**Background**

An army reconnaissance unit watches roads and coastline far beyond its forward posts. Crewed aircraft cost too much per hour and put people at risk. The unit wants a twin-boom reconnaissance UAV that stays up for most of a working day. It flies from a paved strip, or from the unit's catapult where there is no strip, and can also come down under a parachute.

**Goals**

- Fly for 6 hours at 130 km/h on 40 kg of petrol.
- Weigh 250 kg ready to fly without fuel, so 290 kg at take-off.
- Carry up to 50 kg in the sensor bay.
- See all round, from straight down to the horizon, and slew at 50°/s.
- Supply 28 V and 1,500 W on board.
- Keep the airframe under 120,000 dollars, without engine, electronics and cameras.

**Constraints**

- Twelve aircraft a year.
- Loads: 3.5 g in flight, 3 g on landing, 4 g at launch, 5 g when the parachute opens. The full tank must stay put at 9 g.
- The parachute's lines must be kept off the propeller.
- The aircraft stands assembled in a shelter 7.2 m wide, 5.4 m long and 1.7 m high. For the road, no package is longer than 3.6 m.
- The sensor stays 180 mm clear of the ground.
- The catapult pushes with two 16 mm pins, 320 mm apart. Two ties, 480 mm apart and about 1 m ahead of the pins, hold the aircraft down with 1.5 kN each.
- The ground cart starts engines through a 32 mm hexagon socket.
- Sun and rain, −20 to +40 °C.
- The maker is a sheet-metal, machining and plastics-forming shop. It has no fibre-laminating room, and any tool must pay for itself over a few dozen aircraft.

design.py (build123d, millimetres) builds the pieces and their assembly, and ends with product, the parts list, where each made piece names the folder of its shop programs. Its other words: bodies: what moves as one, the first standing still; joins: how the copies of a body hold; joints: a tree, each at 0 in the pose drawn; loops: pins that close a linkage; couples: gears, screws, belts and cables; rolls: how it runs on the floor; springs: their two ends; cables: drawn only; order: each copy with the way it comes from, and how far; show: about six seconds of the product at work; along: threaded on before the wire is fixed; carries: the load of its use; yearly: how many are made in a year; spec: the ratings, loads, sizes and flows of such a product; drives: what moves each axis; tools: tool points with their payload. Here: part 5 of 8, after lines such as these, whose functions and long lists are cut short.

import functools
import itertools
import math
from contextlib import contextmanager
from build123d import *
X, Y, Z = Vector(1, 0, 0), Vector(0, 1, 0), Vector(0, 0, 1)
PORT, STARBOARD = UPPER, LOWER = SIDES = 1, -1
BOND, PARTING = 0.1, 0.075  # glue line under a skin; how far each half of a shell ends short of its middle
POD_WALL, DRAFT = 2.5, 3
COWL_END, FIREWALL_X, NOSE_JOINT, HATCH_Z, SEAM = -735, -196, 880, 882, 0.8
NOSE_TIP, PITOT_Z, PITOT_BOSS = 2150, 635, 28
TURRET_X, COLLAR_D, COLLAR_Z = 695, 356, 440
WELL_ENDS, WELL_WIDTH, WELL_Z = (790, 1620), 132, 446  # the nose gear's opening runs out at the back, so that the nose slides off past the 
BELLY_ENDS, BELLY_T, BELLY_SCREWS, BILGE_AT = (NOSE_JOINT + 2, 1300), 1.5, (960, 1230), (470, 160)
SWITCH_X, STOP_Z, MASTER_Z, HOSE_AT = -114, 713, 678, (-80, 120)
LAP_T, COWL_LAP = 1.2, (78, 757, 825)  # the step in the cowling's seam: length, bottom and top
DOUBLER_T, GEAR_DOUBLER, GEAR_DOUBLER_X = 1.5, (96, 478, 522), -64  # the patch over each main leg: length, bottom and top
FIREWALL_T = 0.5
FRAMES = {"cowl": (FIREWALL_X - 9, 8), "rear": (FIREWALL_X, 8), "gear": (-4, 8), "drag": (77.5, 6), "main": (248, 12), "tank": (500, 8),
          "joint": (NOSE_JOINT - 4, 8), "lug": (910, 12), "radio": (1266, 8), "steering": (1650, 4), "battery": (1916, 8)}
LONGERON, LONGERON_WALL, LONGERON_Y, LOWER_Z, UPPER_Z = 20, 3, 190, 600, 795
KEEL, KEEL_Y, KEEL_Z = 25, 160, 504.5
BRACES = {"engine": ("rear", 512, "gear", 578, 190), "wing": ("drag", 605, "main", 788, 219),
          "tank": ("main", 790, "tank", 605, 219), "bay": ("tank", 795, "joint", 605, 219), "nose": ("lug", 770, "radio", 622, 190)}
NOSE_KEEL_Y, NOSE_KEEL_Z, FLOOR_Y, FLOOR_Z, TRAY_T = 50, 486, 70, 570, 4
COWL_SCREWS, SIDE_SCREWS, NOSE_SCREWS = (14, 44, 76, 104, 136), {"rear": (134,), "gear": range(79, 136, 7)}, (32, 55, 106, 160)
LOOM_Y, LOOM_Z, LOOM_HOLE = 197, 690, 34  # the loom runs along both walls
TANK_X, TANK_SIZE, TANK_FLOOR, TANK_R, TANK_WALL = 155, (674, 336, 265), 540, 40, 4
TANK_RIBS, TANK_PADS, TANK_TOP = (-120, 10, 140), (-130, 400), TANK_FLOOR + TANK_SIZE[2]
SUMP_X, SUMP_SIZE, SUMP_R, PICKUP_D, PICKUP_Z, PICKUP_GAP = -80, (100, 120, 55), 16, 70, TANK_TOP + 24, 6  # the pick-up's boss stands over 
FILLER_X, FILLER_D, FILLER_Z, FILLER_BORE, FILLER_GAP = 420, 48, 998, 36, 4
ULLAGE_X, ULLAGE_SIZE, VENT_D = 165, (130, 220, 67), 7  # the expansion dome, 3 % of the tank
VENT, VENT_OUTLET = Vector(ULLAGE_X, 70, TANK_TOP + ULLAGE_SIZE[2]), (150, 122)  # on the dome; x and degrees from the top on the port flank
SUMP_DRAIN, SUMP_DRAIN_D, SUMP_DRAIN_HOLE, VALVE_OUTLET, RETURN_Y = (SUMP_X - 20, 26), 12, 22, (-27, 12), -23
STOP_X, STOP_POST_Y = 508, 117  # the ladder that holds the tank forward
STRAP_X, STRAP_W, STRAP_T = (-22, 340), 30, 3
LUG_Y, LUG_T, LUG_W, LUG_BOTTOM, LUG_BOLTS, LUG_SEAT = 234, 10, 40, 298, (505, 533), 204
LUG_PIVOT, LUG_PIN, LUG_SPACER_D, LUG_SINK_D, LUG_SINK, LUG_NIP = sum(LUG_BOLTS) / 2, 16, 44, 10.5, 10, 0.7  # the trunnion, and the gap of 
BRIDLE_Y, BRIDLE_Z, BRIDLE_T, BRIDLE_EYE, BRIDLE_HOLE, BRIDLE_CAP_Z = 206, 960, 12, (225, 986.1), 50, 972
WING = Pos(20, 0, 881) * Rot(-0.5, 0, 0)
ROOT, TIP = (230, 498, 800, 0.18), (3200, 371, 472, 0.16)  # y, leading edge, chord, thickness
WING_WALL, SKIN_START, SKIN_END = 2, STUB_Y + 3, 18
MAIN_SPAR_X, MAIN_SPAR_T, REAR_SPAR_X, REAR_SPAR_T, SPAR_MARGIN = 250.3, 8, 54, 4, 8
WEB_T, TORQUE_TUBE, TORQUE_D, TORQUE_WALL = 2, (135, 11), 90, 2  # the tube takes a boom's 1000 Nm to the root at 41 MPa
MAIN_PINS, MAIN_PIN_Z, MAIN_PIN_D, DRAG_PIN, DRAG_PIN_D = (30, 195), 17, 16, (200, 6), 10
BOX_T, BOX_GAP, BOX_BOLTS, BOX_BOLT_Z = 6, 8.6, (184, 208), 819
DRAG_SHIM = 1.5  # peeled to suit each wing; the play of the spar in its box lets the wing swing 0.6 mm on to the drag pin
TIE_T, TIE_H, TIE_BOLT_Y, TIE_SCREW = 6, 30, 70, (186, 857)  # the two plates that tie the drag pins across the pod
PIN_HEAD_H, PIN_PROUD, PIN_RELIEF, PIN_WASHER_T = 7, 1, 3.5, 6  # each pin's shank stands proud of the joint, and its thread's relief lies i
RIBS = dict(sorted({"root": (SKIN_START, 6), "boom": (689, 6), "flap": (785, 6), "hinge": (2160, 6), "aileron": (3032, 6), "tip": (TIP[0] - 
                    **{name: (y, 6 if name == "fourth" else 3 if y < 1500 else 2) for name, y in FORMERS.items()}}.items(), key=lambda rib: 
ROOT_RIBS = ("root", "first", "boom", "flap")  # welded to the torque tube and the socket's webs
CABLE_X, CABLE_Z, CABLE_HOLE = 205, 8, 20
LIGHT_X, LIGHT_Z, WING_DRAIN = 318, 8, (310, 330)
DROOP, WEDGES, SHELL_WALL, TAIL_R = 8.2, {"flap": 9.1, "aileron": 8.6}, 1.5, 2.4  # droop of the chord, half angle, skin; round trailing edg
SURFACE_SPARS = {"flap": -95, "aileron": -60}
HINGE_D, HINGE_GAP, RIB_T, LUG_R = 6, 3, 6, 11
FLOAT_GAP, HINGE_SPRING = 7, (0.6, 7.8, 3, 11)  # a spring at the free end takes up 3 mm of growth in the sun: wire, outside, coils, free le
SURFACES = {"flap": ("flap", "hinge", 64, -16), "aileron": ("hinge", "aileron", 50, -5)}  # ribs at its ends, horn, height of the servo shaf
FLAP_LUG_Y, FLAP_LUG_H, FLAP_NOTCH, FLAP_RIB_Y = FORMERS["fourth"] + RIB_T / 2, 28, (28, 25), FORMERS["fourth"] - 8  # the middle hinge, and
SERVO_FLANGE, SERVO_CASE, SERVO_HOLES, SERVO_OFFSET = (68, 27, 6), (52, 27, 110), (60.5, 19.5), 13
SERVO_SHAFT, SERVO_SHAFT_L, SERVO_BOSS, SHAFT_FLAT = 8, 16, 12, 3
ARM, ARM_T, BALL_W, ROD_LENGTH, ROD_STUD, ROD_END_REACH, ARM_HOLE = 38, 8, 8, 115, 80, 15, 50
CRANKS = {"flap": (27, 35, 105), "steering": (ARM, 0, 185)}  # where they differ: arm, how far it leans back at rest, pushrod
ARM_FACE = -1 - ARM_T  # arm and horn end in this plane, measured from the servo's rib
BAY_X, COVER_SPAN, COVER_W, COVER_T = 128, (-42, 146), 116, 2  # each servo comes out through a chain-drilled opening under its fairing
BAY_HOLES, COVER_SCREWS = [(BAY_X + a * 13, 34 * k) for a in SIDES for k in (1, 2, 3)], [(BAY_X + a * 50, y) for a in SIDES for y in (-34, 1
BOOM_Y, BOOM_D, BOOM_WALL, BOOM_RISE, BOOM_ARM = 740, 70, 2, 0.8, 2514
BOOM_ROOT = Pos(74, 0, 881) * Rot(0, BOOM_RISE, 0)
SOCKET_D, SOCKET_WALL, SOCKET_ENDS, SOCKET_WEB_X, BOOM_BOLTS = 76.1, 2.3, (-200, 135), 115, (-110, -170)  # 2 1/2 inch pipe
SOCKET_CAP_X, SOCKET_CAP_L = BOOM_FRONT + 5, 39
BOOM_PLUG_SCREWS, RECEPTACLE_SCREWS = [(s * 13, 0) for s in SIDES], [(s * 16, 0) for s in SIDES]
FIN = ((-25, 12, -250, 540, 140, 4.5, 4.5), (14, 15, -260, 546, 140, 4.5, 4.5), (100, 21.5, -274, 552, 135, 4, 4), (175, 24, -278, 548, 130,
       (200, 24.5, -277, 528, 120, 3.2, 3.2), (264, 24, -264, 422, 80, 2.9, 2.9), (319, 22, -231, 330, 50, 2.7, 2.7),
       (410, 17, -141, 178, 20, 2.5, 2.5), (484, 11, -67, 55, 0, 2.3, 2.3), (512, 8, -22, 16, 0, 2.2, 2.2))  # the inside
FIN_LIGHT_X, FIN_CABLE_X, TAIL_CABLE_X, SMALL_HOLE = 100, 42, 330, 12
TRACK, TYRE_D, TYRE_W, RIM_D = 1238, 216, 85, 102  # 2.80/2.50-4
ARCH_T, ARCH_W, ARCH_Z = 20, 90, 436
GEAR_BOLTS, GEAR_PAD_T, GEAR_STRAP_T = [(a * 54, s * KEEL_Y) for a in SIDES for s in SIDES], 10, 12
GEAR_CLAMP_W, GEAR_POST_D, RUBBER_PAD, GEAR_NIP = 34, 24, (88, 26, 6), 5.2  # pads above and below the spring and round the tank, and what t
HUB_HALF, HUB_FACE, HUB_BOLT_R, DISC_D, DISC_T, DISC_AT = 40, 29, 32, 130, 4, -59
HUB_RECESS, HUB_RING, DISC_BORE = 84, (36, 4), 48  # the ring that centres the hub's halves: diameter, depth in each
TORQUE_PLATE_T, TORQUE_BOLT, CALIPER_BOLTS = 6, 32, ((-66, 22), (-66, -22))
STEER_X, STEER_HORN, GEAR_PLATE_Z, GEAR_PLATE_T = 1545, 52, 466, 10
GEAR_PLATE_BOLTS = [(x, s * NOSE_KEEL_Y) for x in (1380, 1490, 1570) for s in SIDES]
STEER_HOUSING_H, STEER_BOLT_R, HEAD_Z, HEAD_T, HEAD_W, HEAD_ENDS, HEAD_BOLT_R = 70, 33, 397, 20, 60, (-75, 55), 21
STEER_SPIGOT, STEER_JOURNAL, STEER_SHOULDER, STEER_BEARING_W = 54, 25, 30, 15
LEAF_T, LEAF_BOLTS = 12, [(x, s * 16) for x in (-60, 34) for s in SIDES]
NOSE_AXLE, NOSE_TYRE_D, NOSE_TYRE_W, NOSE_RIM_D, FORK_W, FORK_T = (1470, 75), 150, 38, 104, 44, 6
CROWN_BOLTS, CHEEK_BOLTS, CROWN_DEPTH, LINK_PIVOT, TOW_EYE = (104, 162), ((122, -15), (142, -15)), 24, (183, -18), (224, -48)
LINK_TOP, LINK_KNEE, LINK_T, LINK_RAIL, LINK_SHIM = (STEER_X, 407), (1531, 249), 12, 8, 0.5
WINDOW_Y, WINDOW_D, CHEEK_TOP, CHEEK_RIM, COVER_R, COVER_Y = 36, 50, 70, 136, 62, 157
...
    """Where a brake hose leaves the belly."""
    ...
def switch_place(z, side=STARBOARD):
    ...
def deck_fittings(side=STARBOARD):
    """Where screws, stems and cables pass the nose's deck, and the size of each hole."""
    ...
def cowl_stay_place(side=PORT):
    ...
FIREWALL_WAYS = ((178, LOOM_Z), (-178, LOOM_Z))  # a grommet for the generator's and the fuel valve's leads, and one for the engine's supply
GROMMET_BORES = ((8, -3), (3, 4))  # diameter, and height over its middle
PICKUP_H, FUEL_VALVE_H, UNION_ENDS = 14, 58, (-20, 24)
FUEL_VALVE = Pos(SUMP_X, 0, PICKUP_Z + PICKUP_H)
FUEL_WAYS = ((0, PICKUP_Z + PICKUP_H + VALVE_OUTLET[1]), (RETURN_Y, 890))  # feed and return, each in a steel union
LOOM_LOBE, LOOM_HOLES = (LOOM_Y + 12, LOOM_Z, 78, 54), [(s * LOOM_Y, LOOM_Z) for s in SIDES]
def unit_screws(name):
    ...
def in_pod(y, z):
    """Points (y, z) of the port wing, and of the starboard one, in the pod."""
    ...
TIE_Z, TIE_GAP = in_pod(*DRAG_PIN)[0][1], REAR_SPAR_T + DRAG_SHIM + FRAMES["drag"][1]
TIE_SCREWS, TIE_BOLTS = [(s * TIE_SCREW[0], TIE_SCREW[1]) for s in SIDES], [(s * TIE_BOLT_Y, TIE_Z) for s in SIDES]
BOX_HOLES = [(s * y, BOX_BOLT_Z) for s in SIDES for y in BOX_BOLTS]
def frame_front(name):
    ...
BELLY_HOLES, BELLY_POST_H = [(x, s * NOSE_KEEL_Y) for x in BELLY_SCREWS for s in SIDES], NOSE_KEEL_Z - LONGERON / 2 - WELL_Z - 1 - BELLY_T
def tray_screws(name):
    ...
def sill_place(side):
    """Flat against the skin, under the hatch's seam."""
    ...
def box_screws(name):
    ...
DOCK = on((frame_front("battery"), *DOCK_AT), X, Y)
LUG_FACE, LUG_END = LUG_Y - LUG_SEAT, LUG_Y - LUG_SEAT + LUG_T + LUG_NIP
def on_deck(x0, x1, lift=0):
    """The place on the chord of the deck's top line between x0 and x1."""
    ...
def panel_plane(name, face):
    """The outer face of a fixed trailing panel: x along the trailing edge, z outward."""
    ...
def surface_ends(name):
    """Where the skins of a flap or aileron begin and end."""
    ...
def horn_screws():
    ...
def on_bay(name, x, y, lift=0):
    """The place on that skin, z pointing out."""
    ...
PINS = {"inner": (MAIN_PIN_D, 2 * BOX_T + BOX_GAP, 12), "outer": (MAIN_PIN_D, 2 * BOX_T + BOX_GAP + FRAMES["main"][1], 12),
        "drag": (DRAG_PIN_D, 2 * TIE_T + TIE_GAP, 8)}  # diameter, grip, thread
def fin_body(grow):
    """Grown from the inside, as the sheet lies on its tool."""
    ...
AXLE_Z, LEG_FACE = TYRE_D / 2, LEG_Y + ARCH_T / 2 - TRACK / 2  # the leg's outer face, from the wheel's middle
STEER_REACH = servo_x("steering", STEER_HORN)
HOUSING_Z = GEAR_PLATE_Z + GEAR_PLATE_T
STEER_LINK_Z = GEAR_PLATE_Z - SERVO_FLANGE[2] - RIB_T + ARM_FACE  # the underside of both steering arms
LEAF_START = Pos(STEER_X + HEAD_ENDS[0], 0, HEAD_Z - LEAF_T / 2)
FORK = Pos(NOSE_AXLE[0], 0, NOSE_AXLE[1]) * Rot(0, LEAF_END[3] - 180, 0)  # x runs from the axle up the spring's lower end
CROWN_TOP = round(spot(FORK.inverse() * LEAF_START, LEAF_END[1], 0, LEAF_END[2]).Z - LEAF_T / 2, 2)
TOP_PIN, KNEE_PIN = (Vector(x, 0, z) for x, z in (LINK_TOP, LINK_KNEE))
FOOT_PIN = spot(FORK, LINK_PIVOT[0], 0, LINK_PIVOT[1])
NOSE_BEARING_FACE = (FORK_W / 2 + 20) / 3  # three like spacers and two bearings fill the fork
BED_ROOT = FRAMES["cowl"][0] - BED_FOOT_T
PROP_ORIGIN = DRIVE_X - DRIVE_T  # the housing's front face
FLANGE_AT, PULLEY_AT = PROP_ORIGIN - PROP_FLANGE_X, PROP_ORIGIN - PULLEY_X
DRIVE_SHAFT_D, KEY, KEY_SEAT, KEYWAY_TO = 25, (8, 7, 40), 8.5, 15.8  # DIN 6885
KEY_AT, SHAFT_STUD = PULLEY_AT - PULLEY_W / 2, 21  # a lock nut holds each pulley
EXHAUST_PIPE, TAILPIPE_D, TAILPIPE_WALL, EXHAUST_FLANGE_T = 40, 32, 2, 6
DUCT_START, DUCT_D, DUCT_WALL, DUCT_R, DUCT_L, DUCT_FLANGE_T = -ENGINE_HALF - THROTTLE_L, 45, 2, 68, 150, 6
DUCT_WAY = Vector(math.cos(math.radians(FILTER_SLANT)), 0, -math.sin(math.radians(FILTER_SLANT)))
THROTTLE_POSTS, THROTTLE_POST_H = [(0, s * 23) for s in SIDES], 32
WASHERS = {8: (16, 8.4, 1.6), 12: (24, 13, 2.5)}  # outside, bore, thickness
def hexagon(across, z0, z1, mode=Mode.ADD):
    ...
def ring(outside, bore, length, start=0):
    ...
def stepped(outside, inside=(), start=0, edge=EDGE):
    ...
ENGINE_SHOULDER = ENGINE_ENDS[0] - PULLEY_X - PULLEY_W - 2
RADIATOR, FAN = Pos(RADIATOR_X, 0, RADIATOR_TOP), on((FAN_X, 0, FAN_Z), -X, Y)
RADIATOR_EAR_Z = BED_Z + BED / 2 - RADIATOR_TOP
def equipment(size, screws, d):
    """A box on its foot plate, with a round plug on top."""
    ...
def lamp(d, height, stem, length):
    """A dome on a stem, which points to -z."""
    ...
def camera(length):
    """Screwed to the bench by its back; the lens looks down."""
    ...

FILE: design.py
def make_bulkhead_union():
    """z points aft from the firewall's front face."""
    with BuildPart() as part:
        turn([(8, -5), (17, 0), (12, 10), (8, UNION_ENDS[1])], [(5, UNION_ENDS[1])], UNION_ENDS[0], 0.3)
        hexagon(17, -5, 0)
        drill([(0, 0, -5)], Z, 5, 5)
    return part.part


def make_vent_nipple():
    return stepped([(VENT_D + 0.3, 0), (12, 2), (6, 14)], [(3, 14)], -7, 0.3)


def make_grommet():
    """Closed but for two bores, which grip their leads."""
    with BuildPart() as part:
        turn([(28, -FIREWALL_T / 2), (26, FIREWALL_T / 2), (30, 3.5)], start=-3.5)
        for d, z in GROMMET_BORES:
            drill([(z, 0, -3.5)], Z, d, 7)
    return part.part


def make_stop_button():
    return stepped([(16, 0), (22, 3), (17, 8)], start=-28)


def make_master_switch():
    return stepped([(12, 0), (17, 3), (12, 7)], start=-24)


def make_wing_socket():
    return stepped([(16, 0), (24, 3), (18, 10)], start=-17)


def make_wing_plug():
    return stepped([(23, 18), (17, 34)], [(18.1, 10), (0, 34)], 3)


def make_pitot_tube():
    return stepped([(PITOT_BOSS - 2 * POD_WALL - 0.1, 0), (26, 4), (9, 48)], [(3, 48)], -9)


def make_beacon():
    return lamp(44, 9, 12.4, 10)


def make_wing_light():
    return lamp(34, 4.5, 12.4, 10)


FIN_LIGHT = Pos(FIN_LIGHT_X, 0, FIN[2][3] + SHELL_WALL + 0.6)


def make_fin_light():
    """Its base is a saddle on the fin's crest, and covers the hole for its lead."""
    with BuildPart() as part:
        add(lamp(26, 10, 25, 5))
        add(FIN_LIGHT.inverse() * fin_body(BOND), mode=Mode.SUBTRACT)
        split(bisect_by=Plane.ZX)
        mirror(about=Plane.XZ)
    return part.part


def make_fin_antenna():
    return lamp(16, 12, 5.8, 6)


def make_whip_antenna():
    return stepped([(6.4, 0), (14, 10), (4, 58)], start=-8)


def make_drain():
    return stepped([(12.4, 0), (26, 3), (16, 10)], [(6, 10)], -8)


def make_link_antenna():
    return ring(60, 0, 40)


def make_satellite_antenna():
    return ring(42, 0, 6, -6)


def make_day_camera():
    return camera(180)


def make_thermal_imager():
    return camera(190)


def make_day_window():
    return ring(WINDOW_D + 10, 0, 3)


def make_thermal_window():
    return ring(WINDOW_D + 10, 0, 3)


def make_turret_drive():
    return equipment((36, 130, 46), [(0, y) for _, y in DRIVE_SCREWS], 4)


def make_pan_stator():
    return ring(117.9, 89, 25)


def make_pan_rotor():
    return ring(88, 70.04, 25)


def make_tilt_stator():
    return ring(69.9, 46, 20)


def make_tilt_rotor():
    return ring(45, TILT_HUB_D, TILT_HUB_L)


def make_pan_encoder_ring():
    return ring(82, 66, 5)


def make_tilt_encoder_ring():
    return ring(40, TILT_HUB_D, 8, 4)


def make_slip_ring_rotor():
    return ring(12, 0, 45, -25)


# ======================================================================== Assembly, in its order
# Places are given for the port side; within `with on_side(STARBOARD)` they are mirrored.
# Nuts are self-locking; a screw in a tapped hole takes a thread locker, and the two at the exhaust a locking wire

PLACES, BODIES, JOINS, JOINTS, LOOPS, DRIVES, SPRINGS, ORDER = {}, {"airframe": []}, [], [], [], [], [], []
NOW = {"side": PORT, "body": "airframe", "steps": ORDER}
SIDE_NAME, GROUP_NUMBERS = {PORT: "Port", STARBOARD: "Starboard"}, itertools.count(1)


@contextmanager
def setting(**changes):
    before = dict(NOW)
    NOW.update(changes)
    yield
    NOW.update(before)


def on_side(side):
    return setting(side=side)


def moving(body):
    return setting(body=body)


def sided(vector):
    vector = Vector(vector)
    return Vector(vector.X, NOW["side"] * vector.Y, vector.Z)


def handed(place, own="y"):
    """The place on the side at hand, for a piece that is symmetric across its own axis `own`."""
    flip = {axis: NOW["side"] if axis == own else 1 for axis in "xz"}
    return on(sided(place.position), sided(aim(place, Z)) * flip["z"], sided(aim(place, X)) * flip["x"])


def numbers(vector):
    return [round(v, 5) for v in vector]


def step(names, way, travel, **words):
    NOW["steps"].append({"put": names, **({"from": numbers(sided(way)), "travel": travel} if way else {}), **words})


def copy_of(piece, place, own="y", body=None):
    PLACES.setdefault(piece, []).append(handed(place, own))
    name = f"{piece}-{len(PLACES[piece])}"
    BODIES.setdefault(body or NOW["body"], []).append(name)
    return name


def put(piece, place, way=None, travel=60, own="y", **joins):
    """One copy and its step. joins: glue=, weld=, press= or clamp= the copies that it is joined to."""
    name = copy_of(piece, place, own)
    step([name], way, travel)
    JOINS.extend([name, other, kind] for kind, others in joins.items() for other in ([others] if isinstance(others, str) else others))
    return name


def fit(piece, place, travel=30, **joins):
    """A copy that comes down its own z axis."""
    return put(piece, place, aim(place, Z), travel, **joins)


def pour(piece, place, *bonded):
    """Foam that is poured where it stays."""
    name = copy_of(piece, place)
    step([name], None, 0, in_place="poured")
    JOINS.extend([name, other, "glue"] for other in bonded)
    return name


def screws(size, places):
    """Screws or nuts of one size, in one step each."""
    return [fit(size, place, 3 + (int(size.rpartition("x")[2]) if "x" in size else 22)) for place in places]


def washered(size, place):
    d = int(size.split("M")[1].partition("x")[0])
    fit(f"Washer M{d}", place)
    screws(size, [place * Pos(0, 0, WASHERS[d][2])])


def pattern(place, spots, z=0, way=Z):
    return [place * on((*at, z), way) for at in spots]


def unit(fixed, turning, place, way, body, travel=30, turned=0):
    """The two parts of a bought unit, of which the second belongs to another body."""
    names = [copy_of(fixed, place), copy_of(turning, place * Rot(0, 0, turned), body=body)]
    step(names, way, travel)
    return names


def bearing(size, place, way, seat, shaft_body):
    """It stands on the place; the outer ring is pressed into the seat."""
    names = unit(f"Bearing {size} outer ring", f"Bearing {size} inner ring", place, aim(place, way), shaft_body)
    JOINS.append([names[0], seat, "press"])
    return names


@contextmanager
def built_aside(name, way, travel, **words):
    name, steps = f"{name} {next(GROUP_NUMBERS)}", []
    with setting(steps=steps):
        yield
    NOW["steps"].append({"group": name, "steps": steps})
    step(["@" + name], way, travel, **words)


def hinge(name, place, axis, on_body="airframe", **words):
    place = handed(place)
    JOINTS.append({"name": name, "type": "hinge", "on": on_body, "moves": name, "at": numbers(place.position), "axis": numbers(aim(place, axis)), **words})


# ---- A servo, its arm and its pushrod. The frame lies on the hinge: x toward the servo, y along the hinge, the arms toward -z.

def servo_rating(name):
    """The piece, N m and degrees a second; the flaps' servo, which also steers, has twice the gearing in the same case."""
    return ("Flap servo", 10, 75) if name.split()[-1] in CRANKS else ("Servo", 5, 150)


def fit_servo(name, frame, x, z, through_floor=False):
    ahead, (arm, lean, _) = -X if through_floor else X, crank(name)
    place, swung = frame * on((x, RIB_T, z), -Y, ahead), frame * Pos(x, ARM_FACE + ARM_T / 2, z) * Rot(0, lean, 0)
    piece = servo_rating(name)[0]
    parts = unit(piece, f"{piece} shaft", place, aim(place, Z if through_floor else -Z), f"{name} servo", 120 if through_floor else 20, -lean)
    screws("Screw M4x12", pattern(place, servo_screws(), 0, Z) if through_floor else pattern(place, servo_screws(), -SERVO_FLANGE[2], -Z))
    with moving(f"{name} servo"):
        put("Servo arm" if arm == ARM else "Flap arm", swung * on((0, 0, 0), -Y * ahead.X, ahead), aim(frame, -Y), 12, own="z")
        screws("Set screw M4x6", [swung * on(ahead * (SHAFT_FLAT + 6), ahead)])
    return parts


def fit_pushrod(name, frame, x, z, horn, servo, travel):
    y, (arm, lean, length) = ARM_FACE - BALL_W / 2, crank(name)
    pins = spot(Pos(x, y, z) * Rot(0, lean, 0), 0, 0, -arm), Vector(0, y, -horn)
    along = (pins[1] - pins[0]).normalized()
    with moving(f"{name} rod"), built_aside("pushrod", aim(frame, -Y), 10):
        rod, reach = ("Steering rod", ROD_END_REACH) if name == "steering" else (f"Threaded rod M4x{ROD_STUD}", (length - ROD_STUD) / 2)
        put(rod, frame * on(pins[0] + along * reach, -along))
        for pin, way, body in zip(pins, (along, -along), (f"{name} servo", name)):
            fit("Thin nut M4", frame * on(pin + way * (ROD_END_REACH + 12), -way, way.cross(Y)), 18)
            unit("Rod end", "Rod end ball", frame * on(pin, Y, way), aim(frame, -way), body, 16)
    for pin, body in zip(pins, (f"{name} servo", name)):
        with moving(body):
            screws("Screw M4x14", [frame * on(pin - Y * BALL_W / 2, -Y)])
    hinge(name, frame, -Y, range=list(travel))
    hinge(f"{name} servo", frame * Pos(x, 0, z), -Y)
    hinge(f"{name} rod", frame * Pos(pins[0]), -Y, f"{name} servo")
    LOOPS.append({"between": [f"{name} rod", name], "at": numbers(sided(spot(frame, *pins[1]))), "axis": numbers(aim(handed(frame), -Y))})
    gain, (_, torque, speed) = horn / arm * math.cos(math.radians(sum(travel) / 2)), servo_rating(name)  # in the middle of the travel
    DRIVES.append({"joint": name, "by": servo, "rated": round(torque * gain, 1), "peak": round(2 * torque * gain, 1), "speed": round(speed / gain), "brake": False})


def fit_anchor_nuts(bay, frame, skin, wall):
    for at in COVER_SCREWS:
        fit("Anchor nut", frame * on_bay(bay, *at, -wall - BOND) * Rot(180, 0, 0), 8, glue=skin)


def fit_fairing(piece, bay, frame):
    put(piece, frame, aim(frame, -Z))
    screws("Button screw M3x8", [frame * on_bay(bay, *at, BOND + COVER_T) for at in COVER_SCREWS])


def fit_hinge_spring(body, place):
    """It stands on the fixed rib, and holds the surface against the bush at its other end."""
    spring = put("Hinge spring", place, aim(place, -X), 60)
    SPRINGS.append({"copy": spring, "from": ["airframe", numbers(sided(place.position))], "to": [body, numbers(sided(spot(place, 0, 0, FLOAT_GAP)))]})

# ---- Pod

def build_frame():
    """TIG welded in a jig; the bulkheads slide on from the nose."""
    def bulkhead(name, bars):
        return put(f"{name.capitalize()} frame", Pos(FRAMES[name][0], 0, 0), X, 1250, weld=bars)

    def bars(piece, y, z, frame):
        return [put(piece, Pos(0, s * y, z), X, 20, weld=frame) for s in SIDES]
    frames = {"rear": put("Rear frame", Pos(FIREWALL_X, 0, 0))}
    keels, lower, upper = (bars(*row, frames["rear"]) for row in (("Keel", KEEL_Y, KEEL_Z), ("Longeron", LONGERON_Y, LOWER_Z), ("Longeron", LONGERON_Y, UPPER_Z)))
    for name in ("gear", "drag", "main", "tank"):
        frames[name] = bulkhead(name, keels + lower + upper)
    with built_aside("tank stop", X, 40):
        beams = [put("Tank beam", on((STOP_X, 0, LOWER_Z), Z, Y), own="x", weld=[frames["tank"], *lower])]
        posts = [put("Tank post", on((STOP_X, s * STOP_POST_Y, LOWER_Z + LONGERON / 2), X, Z), Z, weld=beams) for s in SIDES]
        put("Tank beam", on((STOP_X, 0, UPPER_Z), Z, Y), Z, own="x", weld=[frames["tank"], *upper, *posts])
    frames["joint"] = bulkhead("joint", lower + upper)
    for side in SIDES:
        frames[side] = put("Sill", sill_place(side), aim(sill_place(side), Z), weld=[frames["tank"], frames["joint"]])
    frames["lug"] = bulkhead("lug", lower + upper)
    keels, beams = bars("Nose keel", NOSE_KEEL_Y, NOSE_KEEL_Z, frames["lug"]), bars("Floor beam", FLOOR_Y, FLOOR_Z, frames["lug"])
    for name in ("radio", "steering", "battery"):
        frames[name] = bulkhead(name, beams + keels * (name != "battery") + (lower + upper) * (name == "radio"))
    for name, (aft, _, fore, _, y) in BRACES.items():
        for s in SIDES:
            put(f"{name.capitalize()} brace", Pos(0, s * y, 0), s * Y, weld=[frames[aft], frames[fore]])
    for s, longeron in zip(SIDES, upper):
        put("Bridle brace", Pos(0, s * BRIDLE_Y, 0), s * Y, weld=[frames["drag"], frames["main"], longeron])
    return frames


def fit_tank_and_wing_box(frames):
    def from_bay(piece, place, drop):
        step([copy_of(piece, place)], None, 0, path=[[0, 0, drop], [0, -place.position.Y / 2, 0]])
    for name in ("gear", "drag", "main", "tank", "joint", "lug"):
        for y, z in LOOM_HOLES:
            fit("Loom bush", on((FRAMES[name][0], y, z), -X) if name == "joint" else on((frame_front(name), y, z), X), 14, press=frames[name])
    for k, side in enumerate(SIDES, 1):
        for x in TANK_PADS:
            below = f"Longeron-{k}"
            for y in (LONGERON_Y - LONGERON / 2, TANK_SIZE[1] / 2 + RUBBER_PAD[2]):
                below = fit("Rubber pad", on((x, side * y, LOWER_Z), -side * Y), 20, glue=below)
        fit("Rubber pad", on((frame_front("rear"), side * BED_Y, LOOM_Z), X, Z), glue=frames["rear"])
        fit("Rubber pad", on((STOP_X - LONGERON / 2, side * STOP_POST_Y, LOOM_Z), -X, Z), glue=f"Tank post-{k}")
    tank = put("Tank", Pos(TANK_X, 0, TANK_FLOOR), Z, 500)
    fit("Fuel pickup", Pos(SUMP_X, 0, PICKUP_Z), 350, press=tank)
    fit("Fuel valve", FUEL_VALVE)
    fit("Vent nipple", Pos(VENT), press=tank)
    for piece in ("Filler seal", "Filler cap"):
        fit(piece, Pos(FILLER_X, 0, FILLER_Z), press=tank)
    for x in STRAP_X:
        top = Pos(x, 0, UPPER_Z + LONGERON / 2)
        fit("Tank strap", top, 220)
        screws("Screw M4x25", pattern(top, [(0, s * LONGERON_Y) for s in SIDES], STRAP_T))
    x = frame_front("drag")
    with built_aside("drag ties", Z, 120):
        put("Drag tie", Pos(x, 0, 0))
        for y, z in TIE_BOLTS:
            fit("Tie spacer", on((x, y, z), -X))
        put("Drag tie", Pos(x - TIE_GAP - TIE_T, 0, 0), -X)
        for y, z in TIE_BOLTS:
            through_bolt("Screw M6x35", on((x - TIE_GAP / 2, y, z), X), TIE_GAP + 2 * TIE_T)
    screws("Screw M4x12", [on((x + TIE_T, y, z), X) for y, z in TIE_SCREWS])
    x = frame_front("main")
    put("Centre plate", Pos(x, 0, 0), Z, 220)
    for y, z in BOX_HOLES:
        fit("Box spacer", on((x + BOX_T, y, z), X))
    put("Centre plate", Pos(x + BOX_T + BOX_GAP, 0, 0), Z, 220)
    screws("Screw M8x45", [on((x + 2 * BOX_T + BOX_GAP, y, z), X) for y, z in BOX_HOLES])
    screws("Nut M8", [on((FRAMES["main"][0], y, z), -X) for y, z in BOX_HOLES])
    top, base = Pos(TURRET_X, 0, LOWER_Z + LONGERON / 2), Pos(TURRET_X, 0, BASE_Z)
    for place in pattern(top, DAMPERS):
        from_bay("Retaining washer", place, 30)
        fit("Turret damper", place * Pos(0, 0, RETAINER_T))
    step([copy_of("Turret base", base)], None, 0, path=[[0, 0, UPPER_Z - LONGERON / 2 - BASE_T - 3 - BASE_Z], [0, 460, 0]])
    for place in pattern(base, DAMPERS, BASE_T):
        put("Turret damper", place * on((0, 0, DAMPER_H), -Z), Z, 30)
        fit("Retaining washer", place * Pos(0, 0, DAMPER_H))
        from_bay("Screw M6x90", place * Pos(0, 0, DAMPER_H + RETAINER_T), 93)
        under = place * on((0, 0, LOWER_Z - LONGERON / 2 - BASE_Z - BASE_T), -Z)
        fit("Retaining washer", under)
        screws("Nut M6", [under * Pos(0, 0, RETAINER_T)])
    fit("Turret drive", base * Pos(DRIVE_SCREWS[0][0], 0, BASE_T))
    screws("Screw M4x8", pattern(base, DRIVE_SCREWS, BASE_T + 3))


def fit_nose_wheel():
    wheel = FORK * on((0, 0, 0), Y, X)
    with built_aside("nose wheel", aim(FORK, -X), 120):
        with moving("nose wheel"):
            hub = put("Nose hub", wheel)
            fit("Nose tyre", wheel, 50, glue=hub)
            bearing("6003", wheel * Pos(0, 0, -NOSE_BEARING_FACE), -Z, hub, "steering")
        fit("Nose wheel spacer", wheel * Pos(0, 0, 10 - NOSE_BEARING_FACE))
        with moving("nose wheel"):
            bearing("6003", wheel * Pos(0, 0, NOSE_BEARING_FACE - 10), Z, hub, "steering")
        fit("Nose axle", wheel, 50)
        for s in SIDES:
            fit("Nose wheel spacer", wheel * on((0, 0, s * NOSE_BEARING_FACE), s * Z))
    screws("Screw M6x20", [FORK * on((0, s * (FORK_W / 2 + FORK_T), 0), s * Y) for s in SIDES])
    hinge("nose wheel", FORK, Y, "steering")


def through_bolt(size, place, grip):
    screws(size, [place * Pos(0, 0, grip / 2)])
    screws("Nut " + size.split()[1].partition("x")[0], [place * on((0, 0, -grip / 2), -Z)])


def fit_nose_gear():
    axis, frame = Pos(STEER_X, 0, 0), on((STEER_X, 0, STEER_LINK_Z - ARM_FACE), Y, -X)
    with built_aside("nose gear", -Z, 130):
        put("Gear plate", Pos(0, 0, GEAR_PLATE_Z))
        housing = fit("Steering housing", axis * Pos(0, 0, HOUSING_Z))
        screws("Screw M5x20", pattern(axis, circle_of(STEER_BOLT_R, 4), HOUSING_Z + 7))
        bearing("32005", axis * Pos(0, 0, HOUSING_Z), -Z, housing, "steering")
        with moving("steering"):
            fit("Steering spacer", axis * Pos(0, 0, HOUSING_Z + STEER_BEARING_W), 70)
        bearing("32005", axis * Pos(0, 0, HOUSING_Z + STEER_HOUSING_H - STEER_BEARING_W), Z, housing, "steering")
        servo = fit_servo("steering", frame, STEER_REACH, 0, through_floor=True)
        with moving("steering"):
            with built_aside("spindle", -Z, 110):
                spindle = put("Steering spindle", axis)
                arm = fit("Steering arm", axis * Pos(0, 0, STEER_LINK_Z), 130)
                fit("Dowel pin", axis * on((-20, 0, STEER_LINK_Z + ARM_T / 2), X), 45, press=[spindle, arm])
            fit("Spindle washer", axis * Pos(0, 0, HOUSING_Z + STEER_HOUSING_H))
            screws("Nut M12", [axis * Pos(0, 0, HOUSING_Z + STEER_HOUSING_H + 4)])
    screws("Screw M6x25", pattern(Pos(0, 0, GEAR_PLATE_Z), GEAR_PLATE_BOLTS, 0, -Z))
    fit_pushrod("steering", frame, STEER_REACH, 0, STEER_HORN, servo, (-30, 30))


def fit_nose_leg():
    axis = Pos(STEER_X, 0, 0)
    with moving("steering"):
        put("Steering head", axis * Pos(0, 0, HEAD_Z), -Z)
        screws("Screw M6x20", pattern(axis, circle_of(HEAD_BOLT_R, 4), HEAD_Z + 8, -Z))
        put("Nose spring", LEAF_START, -Z)
        screws("Screw M8x30", pattern(axis, LEAF_BOLTS, HEAD_Z - LEAF_T, -Z))
        put("Fork crown", FORK, aim(FORK, -Z))
        screws("Screw M8x30", pattern(FORK, [(x, 0) for x in CROWN_BOLTS], CROWN_TOP + LEAF_T))
        for s in SIDES:
            put("Fork cheek", FORK * Pos(0, s * (FORK_W + FORK_T) / 2, 0), s * Y)
        for x, z in CHEEK_BOLTS:
            through_bolt("Screw M6x70", FORK * on((x, 0, z), -Y), FORK_W + 2 * FORK_T)
        fit_nose_wheel()
        for piece, pin in (("Lower link", FOOT_PIN), ("Upper link", TOP_PIN)):
            along = (pin - KNEE_PIN).normalized()
            put(piece, on(KNEE_PIN, along.cross(Y), along), -along if pin is FOOT_PIN else -X, 90)
        for pin, inside in ((FOOT_PIN, FORK_W), (KNEE_PIN, HEAD_W), (TOP_PIN, HEAD_W)):
            for s in SIDES:
                put("Link shim", on(pin + Y * s * inside / 2, s * Y), -Z if pin is FOOT_PIN else -X, 40)
            through_bolt("Screw M6x70" if pin is FOOT_PIN else "Screw M6x90", on(pin, -Y), HEAD_W + 2 * (LINK_SHIM + LINK_RAIL) * (pin is not FOOT_PIN))


TRAY_TOP = FLOOR_Z + LONGERON / 2 + TRAY_T


def fit_avionics():
    top, trim, stack = Pos(0, 0, TRAY_TOP), on((frame_front("battery"), 0, TRIM_Z), X, Y), TRIM_PLATES * TRIM_SIZE[2]
    for name in TRAYS:
        fit(f"{name.capitalize()} tray", top * Pos(0, 0, -TRAY_T), 450)
        screws("Screw M4x25", pattern(top, tray_screws(name)))
    for k in range(TRIM_PLATES):
        fit("Trim plate", trim * Pos(0, 0, k * TRIM_SIZE[2]))
    for place in pattern(trim, [(s * TRIM_BOLT_Y, 0) for s in SIDES], (stack - FRAMES["battery"][1]) / 2):
        through_bolt("Screw M6x60", place, stack + FRAMES["battery"][1])
    fit("Dock socket", DOCK)
    screws("Screw M4x12", pattern(DOCK, DOCK_SCREWS, 3))
    for name, (_, x, y, _) in BOXES.items():
        fit(name, top * Pos(x, y, 0), 450)
        screws("Screw M4x8", pattern(top, box_screws(name), 3))
    fuse = on((frame_front("battery"), 0, FLOOR_Z), X, Y)
    fit("Battery fuse", fuse)
    screws("Screw M4x8", pattern(fuse, FUSE_SCREWS, 3))
    board = top * Pos(*BOARD_AT, 0)
    for place in pattern(board, BOARD_HOLES):
        fit("Standoff", place)
    fit("Power board", board * Pos(0, 0, BOARD_POST), 450)
    screws("Button screw M3x8", pattern(board, BOARD_HOLES, BOARD_POST + BOARD_T))


def fit_pod_skins(frames):
    bonded = [frames[name] for name in ("rear", "gear", "drag", "main", "tank", "joint")]
    skin = put("Port side", Pos(), Y, 260, glue=bonded)
    for at in (BILGE_AT, VENT_OUTLET):
        fit("Drain", on_pod(*at, grow=BOND), glue=skin)
    fit("Sump drain", on((*SUMP_DRAIN, TANK_FLOOR - SUMP_SIZE[2]), -Z), 50, press="Tank-1")
    fit("Small cable bush", hose_way(PORT, BOND), 10, press=skin)
    with built_aside("starboard side", -Y, 260):
        fit("Small cable bush", hose_way(STARBOARD, BOND), 10, press=put("Starboard side", Pos(), glue=bonded))
        for piece, z, d in (("Stop button", STOP_Z, 16), ("Master switch", MASTER_Z, 12)):
            fit(piece, switch_place(z), 40)
            fit(f"Thin nut M{d}", switch_place(z) * on((0, 0, -POD_WALL - 0.1), -Z), 40)
    screws("Button screw M4x12", side_screws(PORT) + side_screws(STARBOARD))
    for side in SIDES:
        with on_side(side):
            put("Gear doubler", Pos(GEAR_DOUBLER_X, 0, 0), Y, own="x", glue=f"{SIDE_NAME[side]} side-1")


def build_nose():
    nose, spots = put("Starboard nose half", Pos()), deck_fittings()
    with built_aside("port half", Y, 90):
        bracket = put("Dock bracket", Pos())
        put("Dock plug", DOCK, -X)
        screws("Screw M4x14", pattern(DOCK, DOCK_PLUG_SCREWS, DOCK_SIZE[2] + 6))
        halves = [nose, put("Port nose half", Pos(), Y, 160, glue=[nose, bracket])]
    put("Pitot tube", on((NOSE_TIP, 0, PITOT_Z), X), X, glue=halves)
    for piece, name in (("Beacon", "beacon"), ("Whip antenna", "whip"), ("Drain", "drain")):
        fit(piece, spots[name][0] * Pos(0, 0, BOND), glue=nose)
    foot = put("Mast foot", Pos(), Z)
    for name in ("mast screw 1", "mast screw 2"):
        screws("Screw M5x25", [spots[name][0] * Pos(0, 0, 12)])
        screws("Nut M5", [spots[name][0] * on((0, 0, -POD_WALL - BOND), -Z)])
    mast = fit("Mast", Pos(MAST_X, 0, MAST_FOOT_TOP - 20), glue=foot)
    base = fit("Cap base", Pos(CAP_X, 0, CAP_Z[0]), glue=mast)
    fit("Link antenna", Pos(CAP_X, 0, CAP_Z[0] + 22), glue=base)
    fit("Antenna cap", Pos(CAP_X, 0, CAP_Z[0] + 4), 90, glue=base)
    for cover, antenna, plane in (("Panel radome", "Panel antenna", on_deck(*PANEL_ENDS, PANEL_H - 3)), ("Satellite dome", "Satellite antenna", on_deck(DOME_X - 20, DOME_X + 20, DOME_H - 3))):
        with built_aside(cover.lower(), Z, 60):
            put(antenna, plane.location, -plane.z_dir, glue=put(cover, Pos(), glue=halves))


def fit_nose():
    cover = Pos(0, 0, WELL_Z + 1)
    for place in pattern(cover, BELLY_HOLES, BELLY_T):
        put("Belly post", place, -Z)
    put("Belly cover", cover, -Z)
    screws("Screw M4x40", pattern(cover, BELLY_HOLES, 0, -Z))
    with built_aside("nose", X, 1100):
        build_nose()
    screws("Button screw M4x12", nose_screws(PORT) + nose_screws(STARBOARD))
    for side in SIDES:
        with on_side(side):
            name, seat = f"{SIDE_NAME[side].lower()} lug", on((frame_middle("lug"), LUG_SEAT, LUG_PIVOT), Y, Z)
            fit("Lug spacer", seat, 40)
            screws("Screw M6x35", pattern(seat, [(z - LUG_PIVOT, 0) for z in LUG_BOLTS], LUG_FACE - LUG_SINK))
            with moving(name):
                lug = put("Catapult lug", Pos(frame_middle("lug"), LUG_Y + LUG_T / 2, 0), Y)
            spring = fit("Wave washer M16", seat * Pos(0, 0, LUG_FACE + LUG_T))
            fit("Retaining washer", seat * Pos(0, 0, LUG_END))
            screws("Screw M6x25", [seat * Pos(0, 0, LUG_END + RETAINER_T)])
            hinge(name, seat * Pos(0, 0, LUG_FACE + LUG_T / 2), Z, holds_by=[spring, lug])


def fit_main_gear():
    top, bottom = (ARCH_Z + face * (ARCH_T / 2 + GEAR_NIP) for face in (UPPER, LOWER))
    for x, y in GEAR_BOLTS:
        put("Gear post", Pos(x, y, top + GEAR_PAD_T), -Z)
    for s in SIDES:
        fit("Rubber pad", on((0, s * KEEL_Y, top), -Z), glue=put("Gear pad", Pos(0, s * KEEL_Y, top), -Z))
    put("Main spring", Pos(0, 0, ARCH_Z) * Rot(0, 0, 90), -Z)
    for x, y in GEAR_BOLTS:
        put("Gear sleeve", Pos(x, y, bottom), -Z)
    for s in SIDES:
        with built_aside("gear strap", -Z, 30):
            fit("Rubber pad", Pos(0, s * KEEL_Y, bottom), glue=put("Gear strap", Pos(0, s * KEEL_Y, bottom - GEAR_STRAP_T)))
    screws("Screw M10x110", pattern(Pos(0, 0, bottom - GEAR_STRAP_T), GEAR_BOLTS, 0, -Z))
    for side in SIDES:
        with on_side(side):
            fit_main_wheel(f"{SIDE_NAME[side].lower()} wheel")


def fit_main_wheel(name):
    wheel = on((0, TRACK / 2, AXLE_Z), Y, X)
    put("Torque plate", wheel * on((0, 0, LEG_FACE + TORQUE_PLATE_T / 2), -Z, X), Y, own="z")
    fit("Main axle", wheel)
    fit("Washer M12", wheel * on((0, 0, LEG_FACE - ARCH_T), -Z))
    screws("Nut M12", [wheel * on((0, 0, LEG_FACE - ARCH_T - 2.5), -Z)])
    through_bolt("Screw M6x35", wheel * Pos(0, -TORQUE_BOLT, LEG_FACE + (TORQUE_PLATE_T - ARCH_T) / 2), TORQUE_PLATE_T + ARCH_T)
    wheel, bolts = on((0, TRACK / 2, AXLE_Z), Y, Z) * Rot(0, 0, -90), circle_of(HUB_BOLT_R, 3, 90)
    with moving(name), built_aside("main wheel", Y, 90):
        inner = put("Hub half", wheel * Rot(0, 180, 0), own="x")
        bearing("6003", wheel * Pos(0, 0, -HUB_FACE), -Z, inner, "airframe")
        fit("Hub ring", wheel * Pos(0, 0, -HUB_RING[1]))
        put("Main tyre", wheel, Y, 90, own="x")
        with moving("airframe"):
            fit("Main bearing spacer", wheel * Pos(0, 0, 10 - HUB_FACE), 80)
        outer = put("Hub half", wheel, Y, own="x")
        bearing("6003", wheel * Pos(0, 0, HUB_FACE - 10), Z, outer, "airframe")
        put("Disc carrier", wheel * Pos(0, 0, DISC_AT + DISC_T), -Y, own="x")
        put("Brake disc", wheel * Pos(0, 0, DISC_AT), -Y, own="x")
        screws("Screw M6x100", pattern(wheel, bolts, DISC_AT, -Z))
        screws("Nut M6", pattern(wheel, bolts, HUB_FACE))
    wheel = on((0, TRACK / 2, AXLE_Z), Y, X)
    fit("Washer M12", wheel * Pos(0, 0, HUB_FACE))
    screws("Nut M12", [wheel * Pos(0, 0, HUB_FACE + 2.5)])
    put("Brake caliper", wheel, -X)
    screws("Screw M6x20", pattern(wheel, CALIPER_BOLTS, LEG_FACE, -Z))
    hinge(name, Pos(0, TRACK / 2, AXLE_Z), Y)


# ---- Power plant

def fit_engine_bed():
    with built_aside("firewall", -X, 60):
        put("Firewall", Pos(FIREWALL_X - FIREWALL_T, 0, 0))
        for y, z in FUEL_WAYS:
            put("Bulkhead union", on((FIREWALL_X, y, z), -X), X, 30)
            fit("Thin nut M12", on((FIREWALL_X - FIREWALL_T, y, z), -X))
    for y, z in FIREWALL_WAYS:
        fit("Grommet", on((FIREWALL_X - FIREWALL_T / 2, y, z), -X, Z))
    put("Cowl frame", Pos(FRAMES["cowl"][0], 0, 0), -X)
    for side in SIDES:
        with on_side(side):
            with built_aside("engine bed", -X, 60):
                foot = put("Bed foot", Pos(BED_ROOT, BED_Y, 0))
                bed = put("Bed tube", Pos(0, BED_Y, BED_Z), -X, weld=foot)
                put("Bed gusset", Pos(BED_ROOT, BED_Y, BED_Z - BED / 2), -Z, weld=[foot, bed])
            screws("Bolt M8x25", [on((BED_ROOT, BED_Y, z), -X) for z in BED_BOLTS])
            for x in ISOLATOR_X:
                fit("Snubbing washer", Pos(x, BED_Y, BED_Z + BED / 2))
                fit("Engine isolator", Pos(x, BED_Y, ISOLATOR_Z))
            with built_aside("cowl stay", Y, 60):
                stay = put(f"{SIDE_NAME[side]} cowl stay", Pos())
                fit("Insert M4x6", cowl_stay_place() * Pos(0, 0, -POD_WALL - 0.1), press=stay)
            through_bolt("Screw M5x45", on((BED_END + 10, BED_Y + 2.5, BED_Z), Y), BED + 5)
    with built_aside("radiator", None, 0, path=[[0, 0, 200], [-60, 0, 0], [0, 0, 150]]):
        put("Radiator", RADIATOR)
        put("Radiator shroud", Pos(), X)
        screws("Screw M4x12", [RADIATOR * on((SHROUD_FLANGE, *at), X) for at in SHROUD_SCREWS])
    screws("Screw M4x8", pattern(RADIATOR, [(x, s * BED_Y) for x in RADIATOR_EARS for s in SIDES], RADIATOR_EAR_Z + 3))
    with built_aside("fan", -X, 280):
        put("Cooling fan", FAN)
        put("Fan plenum", Pos(), X)
        screws("Screw M4x12", pattern(FAN, FAN_SCREWS, -SHROUD_FLANGE, -Z))
    screws("Screw M4x12", [RADIATOR * on((-RADIATOR_SIZE[0] - SHROUD_FLANGE, *at), -X) for at in SHROUD_SCREWS])
    put("Cooling duct", Pos(), -X, 180)
    screws("Screw M4x12", pattern(FAN, FAN_SCREWS, FAN_T + SHROUD_FLANGE))
    for name, (y, z, _) in FIREWALL_UNITS.items():
        fit(name, on((FRAMES["cowl"][0], y, z), -X, Z), 15)
        screws("Screw M4x8", [on((FRAMES["cowl"][0] - 3, *at), -X) for at in unit_screws(name)])


PROP_SHAFT = on((PROP_ORIGIN, 0, PROP_Z), -X, Z)


def fit_belt_drive():
    crank = on((ENGINE_ENDS[0], 0, ENGINE_Z), -X, Z)
    with moving("engine shaft"):
        fit("Belt guide", crank * Pos(0, 0, ENGINE_SHOULDER), 70)
        fit("Engine pulley", crank * Pos(0, 0, ENGINE_SHOULDER + 2), 70)
        fit("Guide washer", crank * Pos(0, 0, ENGINE_SHOULDER + 2 + PULLEY_W))
        screws("Nut M12", [crank * Pos(0, 0, ENGINE_SHOULDER + 6 + PULLEY_W)])
    for y, z in DRIVE_BOLTS:
        fit("Drive post", on((ENGINE_ENDS[0], y, z), -X))
    with built_aside("propeller drive", -X, 120):
        housing = put("Propeller housing", PROP_SHAFT)
        front = bearing("6205", PROP_SHAFT, -Z, housing, "propeller")
        with moving("propeller"):
            fit("Propeller bearing spacer", PROP_SHAFT * Pos(0, 0, PROP_BEARING_W), 100)
        rear = bearing("6205", PROP_SHAFT * Pos(0, 0, PROP_BEARING_Z), Z, housing, "propeller")
        fit("Lip seal", PROP_SHAFT * Pos(0, 0, PROP_HOUSING_L - 7), press=housing)
        put("Drive plate", Pos(DRIVE_X, 0, 0), X)
        screws("Screw M6x20", pattern(PROP_SHAFT, circle_of(PROP_HOUSING_BOLT_R, 6, 0), 10))
        with moving("propeller"):
            shaft = fit("Propeller shaft", PROP_SHAFT, 190, press=[front[1], rear[1]])
            put("Pulley spacer", PROP_SHAFT * Pos(0, 0, PULLEY_AT), X, 100)
            fit("Key", PROP_SHAFT * on((KEY_SEAT, 0, KEY_AT), X, Z), press=shaft)
            put("Propeller pulley", PROP_SHAFT * Pos(0, 0, PULLEY_AT - PULLEY_W), X)
            fit("Spindle washer", PROP_SHAFT * on((0, 0, PULLEY_AT - PULLEY_W), -Z))
            screws("Nut M12", [PROP_SHAFT * on((0, 0, PULLEY_AT - PULLEY_W - 4), -Z)])
    for y, z in DRIVE_BOLTS:
        washered("Screw M8x130", on((PROP_ORIGIN, y, z), -X))
    step([copy_of("Belt", on((PULLEY_X + PULLEY_W / 2, 0, ENGINE_Z), -X, Z))], None, 0, in_place="wound")
    hinge("propeller", PROP_SHAFT, Z)
    hinge("engine shaft", crank, Z)


def fit_throttle():
    centre = Pos(INTAKE[0], THROTTLE_Y, INTAKE[1])
    unit("Throttle body", "Throttle spindle", centre, -Y, "throttle")
    screws("Screw M5x80", [centre * on((x, 12 - THROTTLE_L / 2, -z), -Y) for x, z in DUCT_BOLTS])
    face = centre * on((30, 0, 0), X, Z)
    with moving("throttle"):
        fit("Throttle coupling", face * Pos(0, 0, 1))
    for place in pattern(face, THROTTLE_POSTS):
        fit("Throttle post", place)
    plate = face * Pos(0, 0, THROTTLE_POST_H)
    fit("Throttle plate", plate)
    screws("Screw M5x45", pattern(plate, THROTTLE_POSTS, RIB_T))
    servo = unit("Servo", "Servo shaft", plate * on((0, 0, RIB_T), -Z, X), X, "throttle")
    screws("Screw M4x12", pattern(plate, servo_screws(), RIB_T + SERVO_FLANGE[2]))
    with moving("throttle"):
        screws("Set screw M4x6", [face * on((SHAFT_FLAT + 6, 0, 1 + z), X) for z in (5, THROTTLE_POST_H - 7)])
    hinge("throttle", centre, X, range=[0, 80])
    DRIVES.append({"joint": "throttle", "by": servo, "rated": 5, "peak": 10, "speed": 150, "brake": False})


SILENCER = on((EXHAUST[0], -ENGINE_HALF - GASKET_T, EXHAUST[1]), -Y, X)

def fit_engine():
    with built_aside("engine", Z, 420):
        step([copy_of("Engine", Pos(0, 0, ENGINE_Z)), copy_of("Engine shaft", on((ENGINE_ENDS[0], 0, ENGINE_Z), -X, Z), body="engine shaft")], None, 0)
        generator = on((ENGINE_ENDS[1], 0, ENGINE_Z), X)
        unit("Generator", "Generator shaft", generator, X, "engine shaft")
        screws("Screw M6x20", pattern(generator, circle_of(GENERATOR_BOLT_R, 4), 6))
        fit_belt_drive()
    for place in pattern(Pos(0, 0, ISOLATOR_Z), [(x, s * BED_Y) for x in ISOLATOR_X for s in SIDES]):
        fit("Rebound ring", place * Pos(0, 0, ISOLATOR_H + ENGINE_FOOT), 22)
        fit("Snubbing washer", place * Pos(0, 0, ISOLATOR_L), 6)
        screws("Screw M10x110", [place * Pos(0, 0, ISOLATOR_L + SNUBBER_T)])
        under = place * on((0, 0, -SNUBBER_T - BED), -Z)
        fit("Snubbing washer", under)
        screws("Nut M10", [under * Pos(0, 0, SNUBBER_T)])
    fit("Header tank", Pos(*HEADER_AT))
    screws("Screw M6x20", pattern(Pos(*HEADER_AT), HEADER_SCREWS, 5))
    fit_throttle()
    inner, outer = (-y - ENGINE_HALF - GASKET_T for y in SILENCER_Y)
    fit("Exhaust gasket", SILENCER * Pos(0, 0, -GASKET_T))
    with built_aside("silencer", -Y, 60):
        flange = put("Exhaust flange", SILENCER)
        pipe = fit("Exhaust pipe", SILENCER * Pos(0, 0, EXHAUST_FLANGE_T / 2), weld=flange)
        fit("Pipe jacket", SILENCER * Pos(0, 0, JACKET_ENDS[0]), 130, clamp=pipe)
        end = fit("Silencer inlet end", SILENCER * Pos(0, 0, inner - SILENCER_WALL), 70, weld=pipe)
        fit("End wool", SILENCER * Pos(0, 0, inner), 70)
        baffle = fit("Liner end", SILENCER * Pos(0, 0, inner + WOOL_T), 60, weld=pipe)
        fit("Silencer liner", SILENCER * Pos(0, 0, inner + WOOL_T + SILENCER_WALL), 60, weld=baffle)
        fit("Silencer wool", SILENCER * Pos(0, 0, inner), 115)
        can = fit("Silencer shell", SILENCER * Pos(0, 0, inner), 115, weld=end)
        put("Heat shield", Pos(EXHAUST[0], SHIELD_Y, EXHAUST[1]) * Rot(0, 90 - SHIELD_FROM, 0) * Pos(-SHIELD_FLAT, 0, SHIELD_R), -Y, 160, weld=end)
        end = fit("Silencer outlet end", SILENCER * Pos(0, 0, outer), weld=can)
        fit("Tailpipe", SILENCER * Pos(0, 0, outer) * Rot(0, 0, 122), 60, weld=end)
    screws("Bolt M8x25", pattern(SILENCER, [(0, a * EXHAUST_BOLT) for a in SIDES], EXHAUST_FLANGE_T))
    DRIVES.append({"joint": "propeller", "by": ["Engine-1", "Engine shaft-1"], "rated": 94, "peak": 102, "speed": 22500, "brake": False})


def fit_cowling_and_propeller():
    for side in SIDES:
        cowling = put(f"{SIDE_NAME[side]} cowling", Pos(), side * Y, 260)
        with on_side(side):
            put("Cowling lap", Pos(frame_middle("cowl"), 0, 0), Y, own="x", glue=cowling)
        screws("Button screw M4x12", [on_pod(frame_middle("cowl"), a, side, 0.05 + (BOND + LAP_T) * (a == COWL_SCREWS[2])) for a in COWL_SCREWS])  # on the paint
        screws("Button screw M4x12", [cowl_stay_place(side)])
    mouth = Pos(INTAKE[0], DUCT_START, INTAKE[1])
    with built_aside("intake", -Y, 60):
        duct = put("Intake duct", mouth)
        put("Intake flange", mouth, Y, 10, weld=duct)
    screws("Screw M5x20", [mouth * on((x, -DUCT_FLANGE_T, z), -Y) for x, z in DUCT_BOLTS])
    neck = on(Vector(INTAKE[0], FILTER_Y, INTAKE[1]) + DUCT_WAY * (DUCT_L - 18), DUCT_WAY, Y)
    fit("Air filter", neck, clamp=duct)
    flange = PROP_SHAFT * Pos(0, 0, FLANGE_AT)
    with moving("propeller"):
        fit("Propeller", flange)
        fit("Crush plate", flange * Pos(0, 0, PROP_HUB_T))
        for x, y in circle_of(PROP_BOLT_R, 6, 0):
            put("Nut M8", flange * on((x, y, -12), -Z), aim(flange, (x / PROP_BOLT_R, y / PROP_BOLT_R, 0)), 40)
        screws("Screw M8x90", pattern(flange, circle_of(PROP_BOLT_R, 6, 0), PROP_HUB_T + CRUSH_T))


# ---- Wing and tail

def on_boom(x, way=X):
    return Pos(0, BOOM_Y, 0) * BOOM_ROOT * on((x, 0, 0), way, Y)


def fit_wing_surface(kind, side):
    _, outer, horn, _ = SURFACES[kind]
    y0, y1 = surface_ends(kind)
    title, chord = kind.capitalize(), WING * Pos(0, y0, 0) * Rot(0, -DROOP, 0)
    skins = [f"{title} skin {hand}" for hand in ("A", "B")][::side]
    with moving(f"{SIDE_NAME[side].lower()} {kind}"), built_aside(kind, -X, 80):
        lower = put(skins[1], chord * Rot(180, 0, 0))
        ribs = [put(f"{title} {end} rib", WING * Pos(0, y, 0), aim(chord, Z), glue=lower) for end, y in (("inner", y0 + RIB_T / 2), ("outer", y1 - RIB_T / 2))]
        put("Hinge bush", WING * on((0, y0 + RIB_T, 0), -Y), aim(WING, Y), 12, press=ribs[0])
        if kind == "flap":
            ribs.append(put("Flap middle rib", chord * Pos(0, FLAP_RIB_Y - y0, 0), aim(chord, Z), glue=lower))
            put("Hinge bush", WING * on((0, FLAP_RIB_Y - RIB_T / 2, 0), Y), aim(WING, -Y), 12, press=ribs[-1])
        spar = put(f"{title} spar", chord * Pos(SURFACE_SPARS[kind], 0, 0), aim(chord, Z), own="x", glue=lower)
        put(skins[0], chord, aim(chord, Z), glue=[lower, spar, *ribs])
        plate = put(f"{title} horn", WING * Pos(0, y1 + RIB_T / 2, 0), aim(WING, Y))
        screws("Button screw M4x12", [WING * on((x, y1 + RIB_T, z), Y) for x, z in horn_screws()])
        put("Hinge bush", WING * on((0, y1 + RIB_T, 0), -Y), aim(WING, Y), 12, press=plate)
    fit_hinge_spring(f"{SIDE_NAME[side].lower()} {kind}", WING * on((0, y0 - FLOAT_GAP, 0), Y))


def fit_wing(side):
    hand, out = SIDE_NAME[side], aim(WING, Y)
    frames = {kind: WING * Pos(0, RIBS[outer][0], 0) for kind, (_, outer, _, _) in SURFACES.items()}
    ribs, servos = {}, {}

    def rib(name, travel, **joins):
        ribs[name] = put(f"{name.capitalize()} rib", WING * Pos(0, RIBS[name][0] + RIBS[name][1] / 2, 0), out, travel, **joins)
    with built_aside("wing", out, 270):
        spar = put("Main spar", WING * Pos(MAIN_SPAR_X, 0, 0), own="x")
        with built_aside("root frame", out, TIP[0] - SKIN_START + 20):
            rib("root", 20)
            torque = fit("Torque tube", WING * on((TORQUE_TUBE[0], sum(RIBS["root"]), TORQUE_TUBE[1]), Y), weld=ribs["root"])
            rib("first", 240, weld=torque)
            rib("boom", 20, weld=torque)
            webs = [put(f"{end} socket web", WING * Pos(x, 0, 0), out, own="x", weld=ribs["boom"]) for end, x in (("Rear", REAR_SPAR_X), ("Front", REAR_SPAR_X + SOCKET_WEB_X))]
            rib("flap", 20, weld=webs)
        JOINS.extend([ribs[name], spar, "glue"] for name in ROOT_RIBS)
        put("Drag spar", WING * Pos(REAR_SPAR_X, 0, 0), -out, 480, own="x", glue=[ribs[name] for name in ROOT_RIBS[:3]])
        socket = WING * on((CABLE_X, SKIN_START, CABLE_Z), -Y)
        step([copy_of("Wing socket", socket), copy_of("Wing plug", socket)], -out, 30)
        fit("Thin nut M16", socket * on((0, 0, -RIBS["root"][1]), -Z))
        with built_aside("boom socket", aim(BOOM_ROOT, -X), 460):
            cap, floor = put("Socket cap", on_boom(SOCKET_CAP_X)), on_boom(SOCKET_CAP_X + SOCKET_CAP_L)
            fit("Boom receptacle", floor)
            screws("Screw M3x10", pattern(floor, RECEPTACLE_SCREWS, 3))
            pipe = put("Boom socket", Pos(0, BOOM_Y, 0) * BOOM_ROOT, aim(BOOM_ROOT, -X), 80, glue=[cap, *webs])
            fit("Socket bush", on_boom(SOCKET_ENDS[0], -X), glue=pipe)
        for name, (y, _) in RIBS.items():
            if name not in ROOT_RIBS:
                rib(name, TIP[0] + 20 - y, glue=spar)
            if name not in ("root", "tip"):
                fit("Wing cable bush", WING * on((CABLE_X, y, CABLE_Z), -Y), 10, press=ribs[name])
        webs = [put(f"{kind.capitalize()} web", WING * Pos(REAR_SPAR_X, 0, 0), aim(WING, -X), 340, own="x", glue=[ribs[end] for end in ends[:2]]) for kind, ends in SURFACES.items()]
        fit("Wing light", WING * on((LIGHT_X, TIP[0], LIGHT_Z), Y), glue=ribs["tip"])
        for kind, (_, _, _, shaft) in SURFACES.items():
            servos[kind] = fit_servo(f"{hand.lower()} {kind}", frames[kind], SERVO_X[kind], shaft)
        with built_aside("lower skin", aim(WING, -Z), 140):
            lower = put(f"{hand} lower wing skin", WING, glue=[*webs, *ribs.values()])
            for kind in SURFACES:
                fit_anchor_nuts(kind, frames[kind], lower, WING_WALL)
            core = pour(f"{hand} lower wing core", WING, lower, spar)
        fit("Drain", WING * on((*WING_DRAIN, min(wing_z(WING_DRAIN[0] + a * 13, WING_DRAIN[1] - 13, LOWER) for a in SIDES) - BOND), -Z), glue=lower)
        with built_aside("upper skin", aim(WING, Z), 120):
            upper = put(f"{hand} upper wing skin", WING, glue=[lower, *webs, *ribs.values()])
            pour(f"{hand} upper wing core", WING, upper, spar, core)
        for name, ends in (("root", ("root", "boom")), ("tip", ("aileron", "tip"))):
            for face, title in ((LOWER, "Lower"), (UPPER, "Upper")):
                plane = panel_plane(name, face)
                put(f"{title} {name} panel", WING * plane.offset(-WING_WALL / 2).location, aim(WING, plane.z_dir), own="z", glue=[ribs[end] for end in ends] + [core] * (name == "root"))
        for kind in SURFACES:
            fit_wing_surface(kind, side)
        fit("Wing hinge rod", WING * on((0, RIBS["flap"][0], 0), Y), 2450)
        screws("Set screw M4x6", [WING * on((0, RIBS["hinge"][0] + RIB_T / 2, -HINGE_D / 2 - 6), -Z)])
        for kind, (_, _, horn, shaft) in SURFACES.items():
            fit_pushrod(f"{hand.lower()} {kind}", frames[kind], SERVO_X[kind], shaft, horn, servos[kind], (0, 30) if kind == "flap" else (-20, 20))
            fit_fairing(f"{hand} {kind} fairing", kind, frames[kind])
    front = frame_front("main") + 2 * BOX_T + BOX_GAP
    shim = FRAMES["drag"][0] - DRAG_SHIM
    put("Drag shim", on((shim, *in_pod(*DRAG_PIN)[0]), X), Z)
    for name, x, way, at in (("inner", front, X, (MAIN_PINS[0], MAIN_PIN_Z)), ("outer", front, X, (MAIN_PINS[1], MAIN_PIN_Z)), ("drag", shim - REAR_SPAR_T - TIE_T, -X, DRAG_PIN)):
        place, (_, grip, thread) = on((x, *in_pod(*at)[0]), way), PINS[name]
        fit(f"{name.capitalize()} wing pin", place, 60)
        path = [numbers(sided(move)) for move in (-way * (PIN_WASHER_T + 1.5 * thread + 2), *[-Y * 45] * (name != "inner"), Z * 120)]
        for piece, depth in (("Drag pin washer" if name == "drag" else "Main pin washer", grip), (f"Nut M{thread}", grip + PIN_WASHER_T)):
            step([copy_of(piece, place * on((0, 0, -depth), -Z))], None, 0, path=path)
